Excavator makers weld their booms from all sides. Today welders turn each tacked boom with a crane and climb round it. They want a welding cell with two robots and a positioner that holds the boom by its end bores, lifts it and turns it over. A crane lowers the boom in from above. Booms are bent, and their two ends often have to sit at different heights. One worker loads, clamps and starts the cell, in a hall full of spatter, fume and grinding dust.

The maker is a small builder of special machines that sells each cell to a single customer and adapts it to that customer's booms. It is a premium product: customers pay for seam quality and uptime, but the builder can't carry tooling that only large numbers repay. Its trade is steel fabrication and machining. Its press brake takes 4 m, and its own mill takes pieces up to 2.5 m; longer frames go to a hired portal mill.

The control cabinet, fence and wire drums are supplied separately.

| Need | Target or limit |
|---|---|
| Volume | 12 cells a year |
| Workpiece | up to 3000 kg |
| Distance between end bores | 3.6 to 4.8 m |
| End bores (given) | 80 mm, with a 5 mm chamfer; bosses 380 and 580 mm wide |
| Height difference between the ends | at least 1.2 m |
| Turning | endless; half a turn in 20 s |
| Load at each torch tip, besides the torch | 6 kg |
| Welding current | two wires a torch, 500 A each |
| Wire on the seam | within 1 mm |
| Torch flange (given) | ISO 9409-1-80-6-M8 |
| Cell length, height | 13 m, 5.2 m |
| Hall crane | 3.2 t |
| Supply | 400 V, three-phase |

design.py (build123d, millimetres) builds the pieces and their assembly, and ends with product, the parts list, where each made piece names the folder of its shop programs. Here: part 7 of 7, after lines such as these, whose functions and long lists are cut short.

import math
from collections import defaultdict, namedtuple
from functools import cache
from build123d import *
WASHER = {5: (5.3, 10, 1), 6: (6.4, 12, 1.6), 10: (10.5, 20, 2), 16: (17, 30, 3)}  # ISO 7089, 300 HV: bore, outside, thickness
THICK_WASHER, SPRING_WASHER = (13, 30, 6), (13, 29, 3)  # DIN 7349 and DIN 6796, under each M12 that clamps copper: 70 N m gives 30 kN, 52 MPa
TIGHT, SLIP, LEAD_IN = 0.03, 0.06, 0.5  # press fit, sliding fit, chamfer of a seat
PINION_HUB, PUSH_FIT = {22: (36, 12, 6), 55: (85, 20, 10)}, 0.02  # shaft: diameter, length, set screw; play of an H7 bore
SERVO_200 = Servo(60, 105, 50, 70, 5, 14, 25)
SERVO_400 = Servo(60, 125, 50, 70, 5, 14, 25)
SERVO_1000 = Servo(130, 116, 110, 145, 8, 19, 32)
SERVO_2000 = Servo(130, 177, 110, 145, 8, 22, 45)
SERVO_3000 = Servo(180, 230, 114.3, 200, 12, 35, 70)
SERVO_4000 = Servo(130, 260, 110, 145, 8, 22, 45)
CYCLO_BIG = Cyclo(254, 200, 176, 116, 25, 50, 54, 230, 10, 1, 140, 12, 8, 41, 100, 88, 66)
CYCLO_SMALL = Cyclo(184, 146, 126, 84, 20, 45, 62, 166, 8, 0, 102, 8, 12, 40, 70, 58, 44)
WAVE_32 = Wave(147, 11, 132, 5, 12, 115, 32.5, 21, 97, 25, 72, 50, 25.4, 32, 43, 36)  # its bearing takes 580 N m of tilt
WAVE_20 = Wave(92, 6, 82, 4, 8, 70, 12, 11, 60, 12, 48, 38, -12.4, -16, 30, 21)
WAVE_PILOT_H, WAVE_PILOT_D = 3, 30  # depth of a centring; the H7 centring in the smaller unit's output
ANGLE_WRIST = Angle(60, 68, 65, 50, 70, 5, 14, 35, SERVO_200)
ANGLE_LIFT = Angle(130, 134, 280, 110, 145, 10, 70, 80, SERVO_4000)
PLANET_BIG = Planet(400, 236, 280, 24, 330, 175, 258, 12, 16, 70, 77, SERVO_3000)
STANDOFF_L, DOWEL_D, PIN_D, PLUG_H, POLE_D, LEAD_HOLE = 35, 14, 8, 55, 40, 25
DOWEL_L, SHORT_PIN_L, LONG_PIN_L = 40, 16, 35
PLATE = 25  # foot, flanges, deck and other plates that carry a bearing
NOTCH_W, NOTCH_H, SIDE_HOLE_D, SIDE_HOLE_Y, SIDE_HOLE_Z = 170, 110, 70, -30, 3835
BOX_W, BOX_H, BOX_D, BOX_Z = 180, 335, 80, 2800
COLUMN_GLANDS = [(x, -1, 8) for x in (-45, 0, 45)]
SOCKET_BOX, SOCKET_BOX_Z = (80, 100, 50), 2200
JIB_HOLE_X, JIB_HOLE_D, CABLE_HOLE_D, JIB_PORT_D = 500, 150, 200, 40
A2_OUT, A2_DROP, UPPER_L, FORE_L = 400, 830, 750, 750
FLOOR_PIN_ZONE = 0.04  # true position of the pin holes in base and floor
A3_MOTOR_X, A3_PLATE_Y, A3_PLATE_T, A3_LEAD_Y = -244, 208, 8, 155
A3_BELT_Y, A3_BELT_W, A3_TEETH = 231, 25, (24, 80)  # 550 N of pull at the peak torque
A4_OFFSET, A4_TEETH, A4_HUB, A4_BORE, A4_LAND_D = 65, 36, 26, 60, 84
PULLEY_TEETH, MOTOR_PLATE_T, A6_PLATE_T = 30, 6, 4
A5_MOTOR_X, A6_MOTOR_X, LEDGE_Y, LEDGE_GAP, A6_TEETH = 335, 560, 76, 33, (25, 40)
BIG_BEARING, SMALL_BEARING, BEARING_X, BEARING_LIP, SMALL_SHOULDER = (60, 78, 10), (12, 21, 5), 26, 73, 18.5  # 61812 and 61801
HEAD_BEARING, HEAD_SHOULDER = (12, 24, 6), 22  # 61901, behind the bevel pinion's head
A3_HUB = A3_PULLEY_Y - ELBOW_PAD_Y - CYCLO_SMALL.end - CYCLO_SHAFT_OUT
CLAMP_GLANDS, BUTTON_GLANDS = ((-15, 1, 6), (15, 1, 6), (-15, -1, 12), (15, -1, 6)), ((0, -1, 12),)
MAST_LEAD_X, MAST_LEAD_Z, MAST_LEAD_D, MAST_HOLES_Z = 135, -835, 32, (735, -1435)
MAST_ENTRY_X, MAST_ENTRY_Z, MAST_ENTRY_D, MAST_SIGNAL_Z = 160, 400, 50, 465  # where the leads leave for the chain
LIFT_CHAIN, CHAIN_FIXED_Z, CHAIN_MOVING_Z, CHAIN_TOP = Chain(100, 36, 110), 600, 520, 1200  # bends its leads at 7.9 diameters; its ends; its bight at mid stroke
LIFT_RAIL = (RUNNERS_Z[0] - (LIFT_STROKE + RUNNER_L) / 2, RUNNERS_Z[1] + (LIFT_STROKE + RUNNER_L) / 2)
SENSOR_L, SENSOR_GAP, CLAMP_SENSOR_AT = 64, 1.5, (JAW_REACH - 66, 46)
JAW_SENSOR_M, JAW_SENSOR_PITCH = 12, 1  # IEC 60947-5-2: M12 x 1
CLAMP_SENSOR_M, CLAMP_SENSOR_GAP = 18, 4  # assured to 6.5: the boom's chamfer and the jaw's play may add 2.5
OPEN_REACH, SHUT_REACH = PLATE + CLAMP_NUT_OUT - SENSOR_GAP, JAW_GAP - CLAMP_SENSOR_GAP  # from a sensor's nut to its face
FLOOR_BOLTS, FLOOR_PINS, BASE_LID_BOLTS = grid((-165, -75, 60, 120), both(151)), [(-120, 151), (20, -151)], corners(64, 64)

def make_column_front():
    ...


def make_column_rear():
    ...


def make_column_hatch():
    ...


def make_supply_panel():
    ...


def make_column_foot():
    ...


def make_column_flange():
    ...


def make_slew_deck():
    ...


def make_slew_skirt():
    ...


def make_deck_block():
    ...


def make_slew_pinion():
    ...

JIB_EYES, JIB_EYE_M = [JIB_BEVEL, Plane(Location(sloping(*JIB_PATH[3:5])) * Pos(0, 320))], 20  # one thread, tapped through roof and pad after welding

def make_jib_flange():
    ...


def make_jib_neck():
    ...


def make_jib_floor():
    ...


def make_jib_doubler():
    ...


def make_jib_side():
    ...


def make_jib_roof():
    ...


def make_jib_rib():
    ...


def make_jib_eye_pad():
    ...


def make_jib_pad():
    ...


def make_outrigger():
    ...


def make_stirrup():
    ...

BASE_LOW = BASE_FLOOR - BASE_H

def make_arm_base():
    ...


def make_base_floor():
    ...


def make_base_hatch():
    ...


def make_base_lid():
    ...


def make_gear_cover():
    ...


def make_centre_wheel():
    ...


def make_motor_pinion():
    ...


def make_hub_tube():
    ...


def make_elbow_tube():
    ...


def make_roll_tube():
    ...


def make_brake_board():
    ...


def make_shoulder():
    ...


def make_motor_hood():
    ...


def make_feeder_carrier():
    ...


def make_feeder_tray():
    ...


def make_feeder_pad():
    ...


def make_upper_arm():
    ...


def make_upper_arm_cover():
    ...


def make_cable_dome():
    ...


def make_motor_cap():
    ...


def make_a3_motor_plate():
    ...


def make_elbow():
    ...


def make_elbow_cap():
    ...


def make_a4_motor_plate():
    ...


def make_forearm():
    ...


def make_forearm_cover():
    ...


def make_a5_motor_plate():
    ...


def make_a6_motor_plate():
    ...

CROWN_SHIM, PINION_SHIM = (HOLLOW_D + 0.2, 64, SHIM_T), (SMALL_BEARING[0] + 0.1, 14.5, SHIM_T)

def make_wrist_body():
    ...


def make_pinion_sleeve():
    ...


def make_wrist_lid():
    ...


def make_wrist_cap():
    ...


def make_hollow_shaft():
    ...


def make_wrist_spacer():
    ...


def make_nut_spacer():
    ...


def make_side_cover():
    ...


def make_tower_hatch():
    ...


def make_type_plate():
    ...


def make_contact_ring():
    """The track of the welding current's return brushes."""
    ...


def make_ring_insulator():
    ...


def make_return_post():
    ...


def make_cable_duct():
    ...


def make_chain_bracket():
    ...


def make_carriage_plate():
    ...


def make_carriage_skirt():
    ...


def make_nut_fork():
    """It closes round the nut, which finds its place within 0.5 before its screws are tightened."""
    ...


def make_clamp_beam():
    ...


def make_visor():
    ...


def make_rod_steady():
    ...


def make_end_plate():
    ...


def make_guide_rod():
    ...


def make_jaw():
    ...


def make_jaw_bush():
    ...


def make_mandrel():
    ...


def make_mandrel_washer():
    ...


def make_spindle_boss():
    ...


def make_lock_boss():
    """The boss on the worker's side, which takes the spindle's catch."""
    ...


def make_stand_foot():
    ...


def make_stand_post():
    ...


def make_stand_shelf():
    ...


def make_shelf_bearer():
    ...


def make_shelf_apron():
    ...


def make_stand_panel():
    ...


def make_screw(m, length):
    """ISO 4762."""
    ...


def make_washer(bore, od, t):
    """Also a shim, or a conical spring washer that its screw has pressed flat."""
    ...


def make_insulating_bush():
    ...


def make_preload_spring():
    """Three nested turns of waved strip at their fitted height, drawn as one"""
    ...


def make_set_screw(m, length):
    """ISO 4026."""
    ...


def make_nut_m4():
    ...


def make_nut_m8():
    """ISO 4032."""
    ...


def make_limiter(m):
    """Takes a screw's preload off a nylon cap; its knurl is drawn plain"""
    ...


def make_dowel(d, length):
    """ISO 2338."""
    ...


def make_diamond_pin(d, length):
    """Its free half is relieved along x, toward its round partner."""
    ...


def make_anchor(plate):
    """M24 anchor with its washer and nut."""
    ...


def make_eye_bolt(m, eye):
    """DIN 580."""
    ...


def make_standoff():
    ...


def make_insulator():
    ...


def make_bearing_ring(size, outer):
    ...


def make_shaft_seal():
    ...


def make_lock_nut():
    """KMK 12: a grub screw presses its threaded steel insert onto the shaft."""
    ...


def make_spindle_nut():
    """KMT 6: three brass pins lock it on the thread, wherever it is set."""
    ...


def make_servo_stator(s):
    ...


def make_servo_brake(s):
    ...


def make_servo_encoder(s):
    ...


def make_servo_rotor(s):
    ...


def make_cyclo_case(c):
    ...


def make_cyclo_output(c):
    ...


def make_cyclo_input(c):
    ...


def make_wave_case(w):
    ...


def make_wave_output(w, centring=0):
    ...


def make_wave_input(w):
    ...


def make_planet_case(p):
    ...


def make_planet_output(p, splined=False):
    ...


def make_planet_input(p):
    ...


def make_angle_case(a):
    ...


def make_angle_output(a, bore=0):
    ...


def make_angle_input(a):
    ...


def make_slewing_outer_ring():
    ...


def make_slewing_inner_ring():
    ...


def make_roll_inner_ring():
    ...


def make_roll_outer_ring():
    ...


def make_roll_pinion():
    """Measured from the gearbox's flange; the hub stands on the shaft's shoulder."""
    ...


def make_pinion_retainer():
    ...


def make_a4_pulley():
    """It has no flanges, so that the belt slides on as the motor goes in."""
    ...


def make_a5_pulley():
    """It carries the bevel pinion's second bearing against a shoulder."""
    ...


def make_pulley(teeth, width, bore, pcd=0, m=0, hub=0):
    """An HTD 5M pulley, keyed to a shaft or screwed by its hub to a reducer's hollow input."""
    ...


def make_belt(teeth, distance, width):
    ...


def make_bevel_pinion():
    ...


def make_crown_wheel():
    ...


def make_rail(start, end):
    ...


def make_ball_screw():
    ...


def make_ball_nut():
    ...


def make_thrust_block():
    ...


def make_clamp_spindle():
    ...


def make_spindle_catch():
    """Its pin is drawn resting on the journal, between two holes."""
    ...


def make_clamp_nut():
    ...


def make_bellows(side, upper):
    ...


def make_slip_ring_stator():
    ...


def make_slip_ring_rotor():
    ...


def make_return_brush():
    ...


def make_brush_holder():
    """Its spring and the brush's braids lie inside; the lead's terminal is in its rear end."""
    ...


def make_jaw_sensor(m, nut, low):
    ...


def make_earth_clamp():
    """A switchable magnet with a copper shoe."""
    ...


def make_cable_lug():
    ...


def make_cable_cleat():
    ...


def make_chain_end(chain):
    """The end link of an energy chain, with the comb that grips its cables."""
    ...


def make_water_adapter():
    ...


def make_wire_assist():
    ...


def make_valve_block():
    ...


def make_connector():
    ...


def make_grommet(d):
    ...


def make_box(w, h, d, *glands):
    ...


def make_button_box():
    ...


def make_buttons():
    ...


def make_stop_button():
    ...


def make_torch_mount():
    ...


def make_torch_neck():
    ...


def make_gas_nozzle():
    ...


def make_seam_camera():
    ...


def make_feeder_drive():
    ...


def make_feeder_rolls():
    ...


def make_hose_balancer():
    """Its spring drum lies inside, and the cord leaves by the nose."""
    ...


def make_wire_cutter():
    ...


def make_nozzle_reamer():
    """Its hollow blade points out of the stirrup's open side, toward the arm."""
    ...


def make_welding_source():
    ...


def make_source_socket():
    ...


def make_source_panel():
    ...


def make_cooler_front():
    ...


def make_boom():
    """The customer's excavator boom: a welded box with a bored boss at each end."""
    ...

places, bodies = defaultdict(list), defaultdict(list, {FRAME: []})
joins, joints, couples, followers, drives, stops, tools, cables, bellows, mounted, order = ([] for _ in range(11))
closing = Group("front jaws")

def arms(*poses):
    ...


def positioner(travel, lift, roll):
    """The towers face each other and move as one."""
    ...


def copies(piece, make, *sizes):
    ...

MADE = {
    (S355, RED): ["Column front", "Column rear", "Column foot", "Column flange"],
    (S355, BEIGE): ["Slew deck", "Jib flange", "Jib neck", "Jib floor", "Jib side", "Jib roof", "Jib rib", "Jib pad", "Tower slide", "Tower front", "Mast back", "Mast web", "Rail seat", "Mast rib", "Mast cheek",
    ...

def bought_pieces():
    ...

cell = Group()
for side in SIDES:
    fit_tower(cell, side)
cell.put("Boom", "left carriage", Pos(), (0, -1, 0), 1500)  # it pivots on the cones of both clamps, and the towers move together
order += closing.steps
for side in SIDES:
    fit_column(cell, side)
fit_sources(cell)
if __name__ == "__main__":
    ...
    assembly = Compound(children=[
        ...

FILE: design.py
        *copies("Cable duct", make_cable_duct),  # Cable duct
        *copies("Chain bracket", make_chain_bracket),  # Chain bracket
        *copies("Lift chain end", make_chain_end, LIFT_CHAIN),  # Lift chain end
        *copies("Grommet 32", make_grommet, MAST_LEAD_D),  # Grommet 32
        *copies("Grommet 50", make_grommet, MAST_ENTRY_D),  # Grommet 50
        *copies("Lift rail", make_rail, *LIFT_RAIL),  # Lift rail
        *copies("Carriage plate", make_carriage_plate),  # Carriage plate
        *copies("Clamp beam", make_clamp_beam),  # Clamp beam
        *copies("Nut fork", make_nut_fork),  # Nut fork
        *copies("Carriage skirt", make_carriage_skirt),  # Carriage skirt
        *copies("Cable cleat", make_cable_cleat),  # Cable cleat
        *copies("Rod steady", make_rod_steady),  # Rod steady
        *copies("Visor", make_visor),  # Visor
        *copies("Clamp box", make_box, *SOCKET_BOX, *CLAMP_GLANDS),  # Clamp box
        *copies("Ball nut", make_ball_nut),  # Ball nut
        *copies("Ball screw", make_ball_screw),  # Ball screw
        *copies("Thrust block", make_thrust_block),  # Thrust block
        *copies("Guide rod", make_guide_rod),  # Guide rod
        *copies("Clamp spindle", make_clamp_spindle),  # Clamp spindle
        *copies("Jaw", make_jaw),  # Jaw
        *copies("Jaw bush", make_jaw_bush),  # Jaw bush
        *copies("Mandrel", make_mandrel),  # Mandrel
        *copies("Mandrel washer", make_mandrel_washer),  # Mandrel washer
        *copies("Clamp nut left-hand", make_clamp_nut),  # Clamp nut left-hand
        *copies("End plate", make_end_plate),  # End plate
        *copies("Spindle boss", make_spindle_boss),  # Spindle boss
        *copies("Lock boss", make_lock_boss),  # Lock boss
        *copies("Spindle catch", make_spindle_catch),  # Spindle catch
        *copies("Spindle nut", make_spindle_nut),  # Spindle nut
        *copies("Jaw sensor", make_jaw_sensor, JAW_SENSOR_M, 17, -OPEN_REACH),  # Jaw sensor
        *copies("Clamp sensor", make_jaw_sensor, CLAMP_SENSOR_M, 24, SHUT_REACH - SENSOR_L),  # Clamp sensor
        *copies("Earth clamp", make_earth_clamp),  # Earth clamp
        *copies("Cable lug", make_cable_lug),  # Cable lug
        *copies("Clamp nut right-hand", make_clamp_nut),  # Clamp nut right-hand
        *copies("Lift gearhead case", make_angle_case, ANGLE_LIFT),  # Lift gearhead case
        *copies("Lift gearhead output", make_angle_output, ANGLE_LIFT, 40),  # Lift gearhead output
        *copies("Lift gearhead input", make_angle_input, ANGLE_LIFT),  # Lift gearhead input
        *copies("Servo 4000 W stator", make_servo_stator, SERVO_4000),  # Servo 4000 W stator
        *copies("Servo 4000 W brake", make_servo_brake, SERVO_4000),  # Servo 4000 W brake
        *copies("Servo 4000 W encoder", make_servo_encoder, SERVO_4000),  # Servo 4000 W encoder
        *copies("Servo 4000 W rotor", make_servo_rotor, SERVO_4000),  # Servo 4000 W rotor
        *copies("Bellows lower left", make_bellows, "left", False),  # Bellows lower left
        *copies("Bellows upper left", make_bellows, "left", True),  # Bellows upper left
        *copies("Contact ring", make_contact_ring),  # Contact ring
        *copies("Ring insulator", make_ring_insulator),  # Ring insulator
        *copies("Return post", make_return_post),  # Return post
        *copies("Insulating bush", make_insulating_bush),  # Insulating bush
        *copies("Thick washer", make_washer, *THICK_WASHER),  # Thick washer
        *copies("Spring washer", make_washer, *SPRING_WASHER),  # Spring washer
        *copies("Roll inner ring", make_roll_inner_ring),  # Roll inner ring
        *copies("Roll outer ring", make_roll_outer_ring),  # Roll outer ring
        *copies("Planetary 400 case", make_planet_case, PLANET_BIG),  # Planetary 400 case
        *copies("Planetary 400 output", make_planet_output, PLANET_BIG, True),  # Planetary 400 output
        *copies("Planetary 400 input", make_planet_input, PLANET_BIG),  # Planetary 400 input
        *copies("Roll pinion", make_roll_pinion),  # Roll pinion
        *copies("Pinion retainer", make_pinion_retainer),  # Pinion retainer
        *copies("Servo 3000 W stator", make_servo_stator, SERVO_3000),  # Servo 3000 W stator
        *copies("Servo 3000 W brake", make_servo_brake, SERVO_3000),  # Servo 3000 W brake
        *copies("Servo 3000 W encoder", make_servo_encoder, SERVO_3000),  # Servo 3000 W encoder
        *copies("Servo 3000 W rotor", make_servo_rotor, SERVO_3000),  # Servo 3000 W rotor
        *copies("Slip ring stator", make_slip_ring_stator),  # Slip ring stator
        *copies("Slip ring rotor", make_slip_ring_rotor),  # Slip ring rotor
        *copies("Return brush", make_return_brush),  # Return brush
        *copies("Brush holder", make_brush_holder),  # Brush holder
        *copies("Tower hatch", make_tower_hatch),  # Tower hatch
        *copies("Type plate", make_type_plate),  # Type plate
        *copies("Side cover", make_side_cover),  # Side cover
        *copies("Button box", make_button_box),  # Button box
        *copies("Buttons", make_buttons),  # Buttons
        *copies("Stop button", make_stop_button),  # Stop button
        *copies("Bellows lower right", make_bellows, "right", False),  # Bellows lower right
        *copies("Bellows upper right", make_bellows, "right", True),  # Bellows upper right
        *copies("Boom", make_boom),  # Boom
        *copies("Column foot", make_column_foot),  # Column foot
        *copies("Column front", make_column_front),  # Column front
        *copies("Column rear", make_column_rear),  # Column rear
        *copies("Column flange", make_column_flange),  # Column flange
        *copies("Column hatch", make_column_hatch),  # Column hatch
        *copies("Supply panel", make_supply_panel),  # Supply panel
        *copies("Hose coupling", make_connector),  # Hose coupling
        *copies("Water adapter", make_water_adapter),  # Water adapter
        *copies("Wire assist", make_wire_assist),  # Wire assist
        *copies("Terminal box", make_box, BOX_W, BOX_H, BOX_D, *COLUMN_GLANDS),  # Terminal box
        *copies("Socket box", make_box, *SOCKET_BOX),  # Socket box
        *copies("Long anchor", make_anchor, PLATE),  # Long anchor
        *copies("Jib floor", make_jib_floor),  # Jib floor
        *copies("Jib doubler", make_jib_doubler),  # Jib doubler
        *copies("Jib rib", make_jib_rib),  # Jib rib
        *copies("Jib side", make_jib_side),  # Jib side
        *copies("Jib roof", make_jib_roof),  # Jib roof
        *copies("Jib eye pad", make_jib_eye_pad),  # Jib eye pad
        *copies("Valve block", make_valve_block),  # Valve block
        *copies("Jib pad", make_jib_pad),  # Jib pad
        *copies("Jib neck", make_jib_neck),  # Jib neck
        *copies("Jib flange", make_jib_flange),  # Jib flange
        *copies("Outrigger", make_outrigger),  # Outrigger
        *copies("Stirrup", make_stirrup),  # Stirrup
        *copies("Nozzle reamer", make_nozzle_reamer),  # Nozzle reamer
        *copies("Wire cutter", make_wire_cutter),  # Wire cutter
        *copies("Grommet 40", make_grommet, JIB_PORT_D),  # Grommet 40
        *copies("Jib eye bolt", make_eye_bolt, JIB_EYE_M, 40),  # Jib eye bolt
        *copies("Slewing outer ring", make_slewing_outer_ring),  # Slewing outer ring
        *copies("Slewing inner ring", make_slewing_inner_ring),  # Slewing inner ring
        *copies("Slew deck", make_slew_deck),  # Slew deck
        *copies("Slew skirt", make_slew_skirt),  # Slew skirt
        *copies("Deck block", make_deck_block),  # Deck block
        *copies("Slew pinion", make_slew_pinion),  # Slew pinion
        *copies("Servo 2000 W stator", make_servo_stator, SERVO_2000),  # Servo 2000 W stator
        *copies("Servo 2000 W brake", make_servo_brake, SERVO_2000),  # Servo 2000 W brake
        *copies("Servo 2000 W encoder", make_servo_encoder, SERVO_2000),  # Servo 2000 W encoder
        *copies("Servo 2000 W rotor", make_servo_rotor, SERVO_2000),  # Servo 2000 W rotor
        *copies("Arm base", make_arm_base),  # Arm base
        *copies("Base floor", make_base_floor),  # Base floor
        *copies("Shoulder", make_shoulder),  # Shoulder
        *copies("Large cycloidal case", make_cyclo_case, CYCLO_BIG),  # Large cycloidal case
        *copies("Large cycloidal output", make_cyclo_output, CYCLO_BIG),  # Large cycloidal output
        *copies("Large cycloidal input", make_cyclo_input, CYCLO_BIG),  # Large cycloidal input
        *copies("Centre wheel", make_centre_wheel),  # Centre wheel
        *copies("Shaft seal", make_shaft_seal),  # Shaft seal
        *copies("Gear cover", make_gear_cover),  # Gear cover
        *copies("Hub tube", make_hub_tube),  # Hub tube
        *copies("Motor pinion", make_motor_pinion),  # Motor pinion
        *copies("Set screw M6", make_set_screw, 6, 8),  # Set screw M6
        *copies("Standoff", make_standoff),  # Standoff
        *copies("Brake board", make_brake_board),  # Brake board
        *copies("Dowel", make_dowel, DOWEL_D, DOWEL_L),  # Dowel
        *copies("Diamond dowel", make_diamond_pin, DOWEL_D, DOWEL_L),  # Diamond dowel
        *copies("Diamond pin", make_diamond_pin, PIN_D, LONG_PIN_L),  # Diamond pin
        *copies("Long pin", make_dowel, PIN_D, LONG_PIN_L),  # Long pin
        *copies("Short pin", make_dowel, PIN_D, SHORT_PIN_L),  # Short pin
        *copies("Base lid", make_base_lid),  # Base lid
        *copies("Base hatch", make_base_hatch),  # Base hatch
        *copies("Upper arm", make_upper_arm),  # Upper arm
        *copies("Elbow", make_elbow),  # Elbow
        *copies("Elbow tube", make_elbow_tube),  # Elbow tube
        *copies("A4 strain wave case", make_wave_case, WAVE_32),  # A4 strain wave case
        *copies("A4 strain wave output", make_wave_output, WAVE_32),  # A4 strain wave output
        *copies("A4 strain wave input", make_wave_input, WAVE_32),  # A4 strain wave input
        *copies("A4 pulley", make_a4_pulley),  # A4 pulley
        *copies("A4 motor pulley", make_pulley, A4_TEETH, 9, SERVO_400.shaft),  # A4 motor pulley
        *copies("A4 motor plate", make_a4_motor_plate),  # A4 motor plate
        *copies("Servo 400 W stator", make_servo_stator, SERVO_400),  # Servo 400 W stator
        *copies("Servo 400 W brake", make_servo_brake, SERVO_400),  # Servo 400 W brake
        *copies("Servo 400 W encoder", make_servo_encoder, SERVO_400),  # Servo 400 W encoder
        *copies("Servo 400 W rotor", make_servo_rotor, SERVO_400),  # Servo 400 W rotor
        *copies("Motor pulley", make_pulley, PULLEY_TEETH, 9, SERVO_200.shaft),  # Motor pulley
        *copies("A4 belt", make_belt, (A4_TEETH,) * 2, A4_OFFSET, 9),  # A4 belt
        *copies("Elbow cap", make_elbow_cap),  # Elbow cap
        *copies("Limiter M6", make_limiter, 6),  # Limiter M6

        *copies("Roll tube", make_roll_tube),  # Roll tube
        *copies("Forearm", make_forearm),  # Forearm
        *copies("A5 strain wave case", make_wave_case, WAVE_20),  # A5 strain wave case
        *copies("A5 strain wave output", make_wave_output, WAVE_20, WAVE_PILOT_D),  # A5 strain wave output
        *copies("A5 strain wave input", make_wave_input, WAVE_20),  # A5 strain wave input
        *copies("Wrist body", make_wrist_body),  # Wrist body
        *copies("Pinion sleeve", make_pinion_sleeve),  # Pinion sleeve
        *copies("Pinion shim", make_washer, *PINION_SHIM),  # Pinion shim
        *copies("Crown shim", make_washer, *CROWN_SHIM),  # Crown shim
        *copies("Preload spring", make_preload_spring),  # Preload spring
        *copies("Pinion bearing outer ring", make_bearing_ring, SMALL_BEARING, True),  # Pinion bearing outer ring
        *copies("Pinion bearing inner ring", make_bearing_ring, SMALL_BEARING, False),  # Pinion bearing inner ring
        *copies("Pinion head bearing outer ring", make_bearing_ring, HEAD_BEARING, True),  # Pinion head bearing outer ring
        *copies("Pinion head bearing inner ring", make_bearing_ring, HEAD_BEARING, False),  # Pinion head bearing inner ring
        *copies("Wrist bearing outer ring", make_bearing_ring, BIG_BEARING, True),  # Wrist bearing outer ring
        *copies("Wrist bearing inner ring", make_bearing_ring, BIG_BEARING, False),  # Wrist bearing inner ring
        *copies("Bevel pinion", make_bevel_pinion),  # Bevel pinion
        *copies("Hollow shaft", make_hollow_shaft),  # Hollow shaft
        *copies("Wrist spacer", make_wrist_spacer),  # Wrist spacer
        *copies("Crown wheel", make_crown_wheel),  # Crown wheel
        *copies("Wrist cap", make_wrist_cap),  # Wrist cap
        *copies("Nut spacer", make_nut_spacer),  # Nut spacer
        *copies("Lock nut", make_lock_nut),  # Lock nut
        *copies("Wrist lid", make_wrist_lid),  # Wrist lid
        *copies("A5 motor plate", make_a5_motor_plate),  # A5 motor plate
        *copies("Servo 200 W stator", make_servo_stator, SERVO_200),  # Servo 200 W stator
        *copies("Servo 200 W brake", make_servo_brake, SERVO_200),  # Servo 200 W brake
        *copies("Servo 200 W encoder", make_servo_encoder, SERVO_200),  # Servo 200 W encoder
        *copies("Servo 200 W rotor", make_servo_rotor, SERVO_200),  # Servo 200 W rotor
        *copies("A6 gearhead case", make_angle_case, ANGLE_WRIST),  # A6 gearhead case
        *copies("A6 gearhead output", make_angle_output, ANGLE_WRIST),  # A6 gearhead output
        *copies("A6 gearhead input", make_angle_input, ANGLE_WRIST),  # A6 gearhead input
        *copies("A6 motor plate", make_a6_motor_plate),  # A6 motor plate
        *copies("A5 pulley", make_a5_pulley),  # A5 pulley
        *copies("A5 belt", make_belt, (PULLEY_TEETH,) * 2, FORE_L - A5_MOTOR_X, 9),  # A5 belt
        *copies("Gearhead pulley", make_pulley, A6_TEETH[0], 9, ANGLE_WRIST.shaft),  # Gearhead pulley
        *copies("A6 pulley", make_pulley, A6_TEETH[1], 9, SMALL_BEARING[0]),  # A6 pulley
        *copies("A6 belt", make_belt, A6_TEETH, FORE_L - A6_MOTOR_X, 9),  # A6 belt
        *copies("Forearm cover", make_forearm_cover),  # Forearm cover
        *copies("Torch mount", make_torch_mount),  # Torch mount
        *copies("Torch neck", make_torch_neck),  # Torch neck
        *copies("Gas nozzle", make_gas_nozzle),  # Gas nozzle
        *copies("Seam camera", make_seam_camera),  # Seam camera
        *copies("Small cycloidal case", make_cyclo_case, CYCLO_SMALL),  # Small cycloidal case
        *copies("Small cycloidal output", make_cyclo_output, CYCLO_SMALL),  # Small cycloidal output
        *copies("Small cycloidal input", make_cyclo_input, CYCLO_SMALL),  # Small cycloidal input
        *copies("A3 pulley", make_pulley, A3_TEETH[1], A3_BELT_W, CYCLO_SMALL.bore, CYCLO_SMALL.shaft_pcd, 5, A3_HUB),  # A3 pulley
        *copies("A3 motor plate", make_a3_motor_plate),  # A3 motor plate
        *copies("Servo 1000 W stator", make_servo_stator, SERVO_1000),  # Servo 1000 W stator
        *copies("Servo 1000 W brake", make_servo_brake, SERVO_1000),  # Servo 1000 W brake
        *copies("Servo 1000 W encoder", make_servo_encoder, SERVO_1000),  # Servo 1000 W encoder
        *copies("Servo 1000 W rotor", make_servo_rotor, SERVO_1000),  # Servo 1000 W rotor
        *copies("A3 motor pulley", make_pulley, A3_TEETH[0], A3_BELT_W, SERVO_1000.shaft),  # A3 motor pulley
        *copies("A3 belt", make_belt, A3_TEETH, UPPER_L - A3_MOTOR_X, A3_BELT_W),  # A3 belt
        *copies("Upper arm cover", make_upper_arm_cover),  # Upper arm cover
        *copies("Cable dome", make_cable_dome),  # Cable dome
        *copies("Limiter M4", make_limiter, 4),  # Limiter M4
        *copies("Nut M4", make_nut_m4),  # Nut M4
        *copies("Motor cap", make_motor_cap),  # Motor cap
        *copies("Motor hood", make_motor_hood),  # Motor hood
        *copies("Limiter M5", make_limiter, 5),  # Limiter M5
        *copies("Insulator", make_insulator),  # Insulator
        *copies("Hose balancer", make_hose_balancer),  # Hose balancer
        *copies("Feeder carrier", make_feeder_carrier),  # Feeder carrier
        *copies("Feeder tray", make_feeder_tray),  # Feeder tray
        *copies("Feeder pad", make_feeder_pad),  # Feeder pad
        *copies("Feeder drive", make_feeder_drive),  # Feeder drive
        *copies("Feeder rolls", make_feeder_rolls),  # Feeder rolls
        *copies("Grommet 70", make_grommet, SIDE_HOLE_D),  # Grommet 70
        *copies("Stand shelf", make_stand_shelf),  # Stand shelf
        *copies("Shelf bearer", make_shelf_bearer),  # Shelf bearer
        *copies("Shelf apron", make_shelf_apron),  # Shelf apron
        *copies("Nut M8", make_nut_m8),  # Nut M8
        *copies("Stand post", make_stand_post),  # Stand post
        *copies("Stand panel", make_stand_panel),  # Stand panel
        *copies("Stand foot", make_stand_foot),  # Stand foot
        *copies("Welding source", make_welding_source),  # Welding source
        *copies("Source panel", make_source_panel),  # Source panel
        *copies("Cooler front", make_cooler_front),  # Cooler front
        *copies("Source socket", make_source_socket),  # Source socket
        *copies("Washer M5", make_washer, *WASHER[5]),  # Washer M5
        *copies("Washer M6", make_washer, *WASHER[6]),  # Washer M6
        *copies("Washer M10", make_washer, *WASHER[10]),  # Washer M10
        *copies("Washer M16", make_washer, *WASHER[16]),  # Washer M16
        *copies("Screw M3x10", make_screw, 3, 10),  # Screw M3x10
        *copies("Screw M3x12", make_screw, 3, 12),  # Screw M3x12
        *copies("Screw M4x10", make_screw, 4, 10),  # Screw M4x10
        *copies("Screw M4x12", make_screw, 4, 12),  # Screw M4x12
        *copies("Screw M4x16", make_screw, 4, 16),  # Screw M4x16
        *copies("Screw M5x12", make_screw, 5, 12),  # Screw M5x12
        *copies("Screw M5x16", make_screw, 5, 16),  # Screw M5x16
        *copies("Screw M5x20", make_screw, 5, 20),  # Screw M5x20
        *copies("Screw M5x25", make_screw, 5, 25),  # Screw M5x25
        *copies("Screw M6x12", make_screw, 6, 12),  # Screw M6x12
        *copies("Screw M6x16", make_screw, 6, 16),  # Screw M6x16
        *copies("Screw M6x20", make_screw, 6, 20),  # Screw M6x20
        *copies("Screw M6x25", make_screw, 6, 25),  # Screw M6x25
        *copies("Screw M8x16", make_screw, 8, 16),  # Screw M8x16
        *copies("Screw M8x20", make_screw, 8, 20),  # Screw M8x20
        *copies("Screw M8x25", make_screw, 8, 25),  # Screw M8x25
        *copies("Screw M8x30", make_screw, 8, 30),  # Screw M8x30
        *copies("Screw M8x40", make_screw, 8, 40),  # Screw M8x40
        *copies("Screw M8x55", make_screw, 8, 55),  # Screw M8x55
        *copies("Screw M10x25", make_screw, 10, 25),  # Screw M10x25
        *copies("Screw M10x30", make_screw, 10, 30),  # Screw M10x30
        *copies("Screw M10x35", make_screw, 10, 35),  # Screw M10x35
        *copies("Screw M10x40", make_screw, 10, 40),  # Screw M10x40
        *copies("Screw M10x45", make_screw, 10, 45),  # Screw M10x45
        *copies("Screw M10x50", make_screw, 10, 50),  # Screw M10x50
        *copies("Screw M10x55", make_screw, 10, 55),  # Screw M10x55
        *copies("Screw M12x30", make_screw, 12, 30),  # Screw M12x30
        *copies("Screw M12x35", make_screw, 12, 35),  # Screw M12x35
        *copies("Screw M12x40", make_screw, 12, 40),  # Screw M12x40
        *copies("Screw M12x45", make_screw, 12, 45),  # Screw M12x45
        *copies("Screw M12x65", make_screw, 12, 65),  # Screw M12x65
        *copies("Screw M12x70", make_screw, 12, 70),  # Screw M12x70
        *copies("Screw M16x45", make_screw, 16, 45),  # Screw M16x45
        *copies("Screw M16x50", make_screw, 16, 50),  # Screw M16x50
        *copies("Screw M16x60", make_screw, 16, 60),  # Screw M16x60
    ])

    product = {
        "name": "Twin-robot welding cell with lifting positioner",
        "yearly": 12,
        "pieces": {**{piece: {"folder": piece.lower().replace(" ", "_"), "material": material, "finish": finish} for (material, finish), names in MADE.items() for piece in names}, **bought_pieces()},
        "bodies": bodies,
        "joins": joins,
        "joints": joints,
        "stops": stops,
        "couples": couples,
        "followers": followers,
        "slings": bellows,  # pleated cloth, fast to mast and carriage
        "drives": drives,
        "tools": tools,
        # Supply rails. Main switch, fuses, drives, contactors and power supplies stand in the control cabinet; its cables end at the connectors
        # on the columns' supply panels, the beds and the stand.
        #   400 V 3~, fused 63 A, through two contactors in series: 22 servo drives (36 kW) on a 560 V link, each with its motor's thermal trip.
        #   24 V, fused 25 A: the drives' brake outputs, relay contacts with no diode of their own, each limited to 1 A. 24 V, fused 5 A: sensors, valves, buttons and seam cameras.
        #   24 V, fused 3 A for each arm, through a key switch: the brake boards' release circuits, each with a 2.5 A fuse of its own.
        #   5 V, 0.2 A from each drive: its encoder.
        #   400 V 3~, fused 4 x 40 A, 16 cables: welding sources; each gives 500 A at 39 V to its wire, and 42 V, 6 A to its feeder and assist drive.
        #   Each source takes the controller's field bus by an 8 lead from its connector; a 6 lead keeps the pulses of a torch's two sources in step.
        # Earth. Each connector's housing bonds its column, bed or stand; each motor cable's earth core bonds the link that carries the motor.
        # Motors (drive's peak current). One hybrid cable takes power, earth, brake and encoder cores to each motor's socket.
        #   A1 (14 A), A2 (18 A), A3 (9 A): the panel's top connector, 20 trunk, brake board in the base, 10, 10 and 8 cables.
        #   A4 (4.5 A), A5 and A6 (2.5 A): 12 harness from the trunk through A1, A2 and A3 to the elbow's board, then 7 cables.
        #   Only the brake cores go over the boards; the others pass them in line plugs, but are drawn with them
        #   Jib (2 x 18 A): the second connector, two 14 cables. Travel (14 A) and roll (28 A): 30 cable in the track's chain, tower box, 12 and 14 cables.
        #   Lift (25 A): tower box, 16 cable, slip ring, 13 power and 8 encoder cable.
        #   Each brake closes without current. A jib's two motors, and the two roll motors through the boom, work against each other to take up the play.
        #   Each coil discharges into 47 V, on the brake board or at its drive, and its brake bites within 30 ms.
        # Inputs. End sensors (5 leads), jaw and clamp sensors (6 leads, clamp boxes, 12 cable in the lift's chain) go to the controller's 24 V inputs, each
        # seam camera (10 cable) to its tracker; reamer and cutter (6 lines) hang on the jib's valves, which the column's terminal box feeds (8 lead).
        # Modes, chosen by the key switch on each button box. Automatic: lift and roll run only while all four clamp sensors see the boom's bosses, or while
        # all four jaw sensors see open jaws. Set-up, for loading and homing: the clamp sensors are not asked, and travel, lift and roll run only while
        # their button is held, at a tenth of their speed.
        # Stop. Both buttons (12 cables) and the gate of the customer's fence lie in two channels of a safety relay, which drops the contactors,
        # the brakes' rail and the arcs, but not the keyed release rail. The controller keeps jibs, arms, masts and boom apart: their ranges overlap. It also keeps the arms below 5.1 m.
        # Welding current, 500 A in each of four paths: source, 22 lead, panel socket, water adapter, cooled 16 lead, feeder on its own insulating pad, hose package,
        # torch, boom. Return, 1000 A a tower: earth clamps, four 14 leads through the lift's chain, posts, contact ring, four brushes, 14 leads, tower box,
        # two 22 leads through the track's chain, bed sockets, the customer's floor duct, stand sockets, 22 leads, sources. It touches the frame nowhere.
        # Cooling water, one loop a source: cooler, 18 hose, coupling, 16 bundle, feeder, hose package, its half of the torch, hose package, back through the
        # cooled lead, adapter, 8 hose, coupling, 18 hose, cooler. The lead's 1.1 kW and the torch's 0.5 kW warm 1.6 l/min by 14 K.
        # Gas, water and a feeder's cores run in the 18 hose, the 16 bundle and the hose package, each drawn as one cable
        # A 5 lead from each coupling feeds that source's assist drive.
        # Each wire comes from the customer's drum to its assist drive, which pushes it through the 8 roller liner to its feeder.
        "cables": cables,
        "order": order,
        "show": [
            {"move": arms((-6, 5.2, -0.5, 5.5, 8.1, -4.1, -9.4), (-6, 2.1, 1.4, 1, -1.5, -1.3, -3.3)), "seconds": 1.2, "steady": True},
            {"move": arms((-15, -35, -50, -15, 40, 60, 90), (-12, -25, -58, -35, 30, 136, -90)), "seconds": 1.2},
            {"move": positioner(travel=250, lift=140, roll=75), "seconds": 1.6},
            {"move": positioner(travel=0, lift=0, roll=0), "seconds": 1.4},
            {"move": arms((0,) * 7, (0,) * 7), "seconds": 1.2}],
        "tolerances": {piece: {"features": [{"at": [x, y, face + PIN_D], "d": d, "position": FLOOR_PIN_ZONE} for x, y in FLOOR_PINS]}
                       for piece, face, d in (("Arm base", BASE_LOW, PIN_D + PUSH_FIT), ("Base floor", 0, PIN_D - TIGHT))},
        "stands": False,
        "mounted": mounted,
        "spec": {"grams": 14_000_000, "volts": 400},
    }
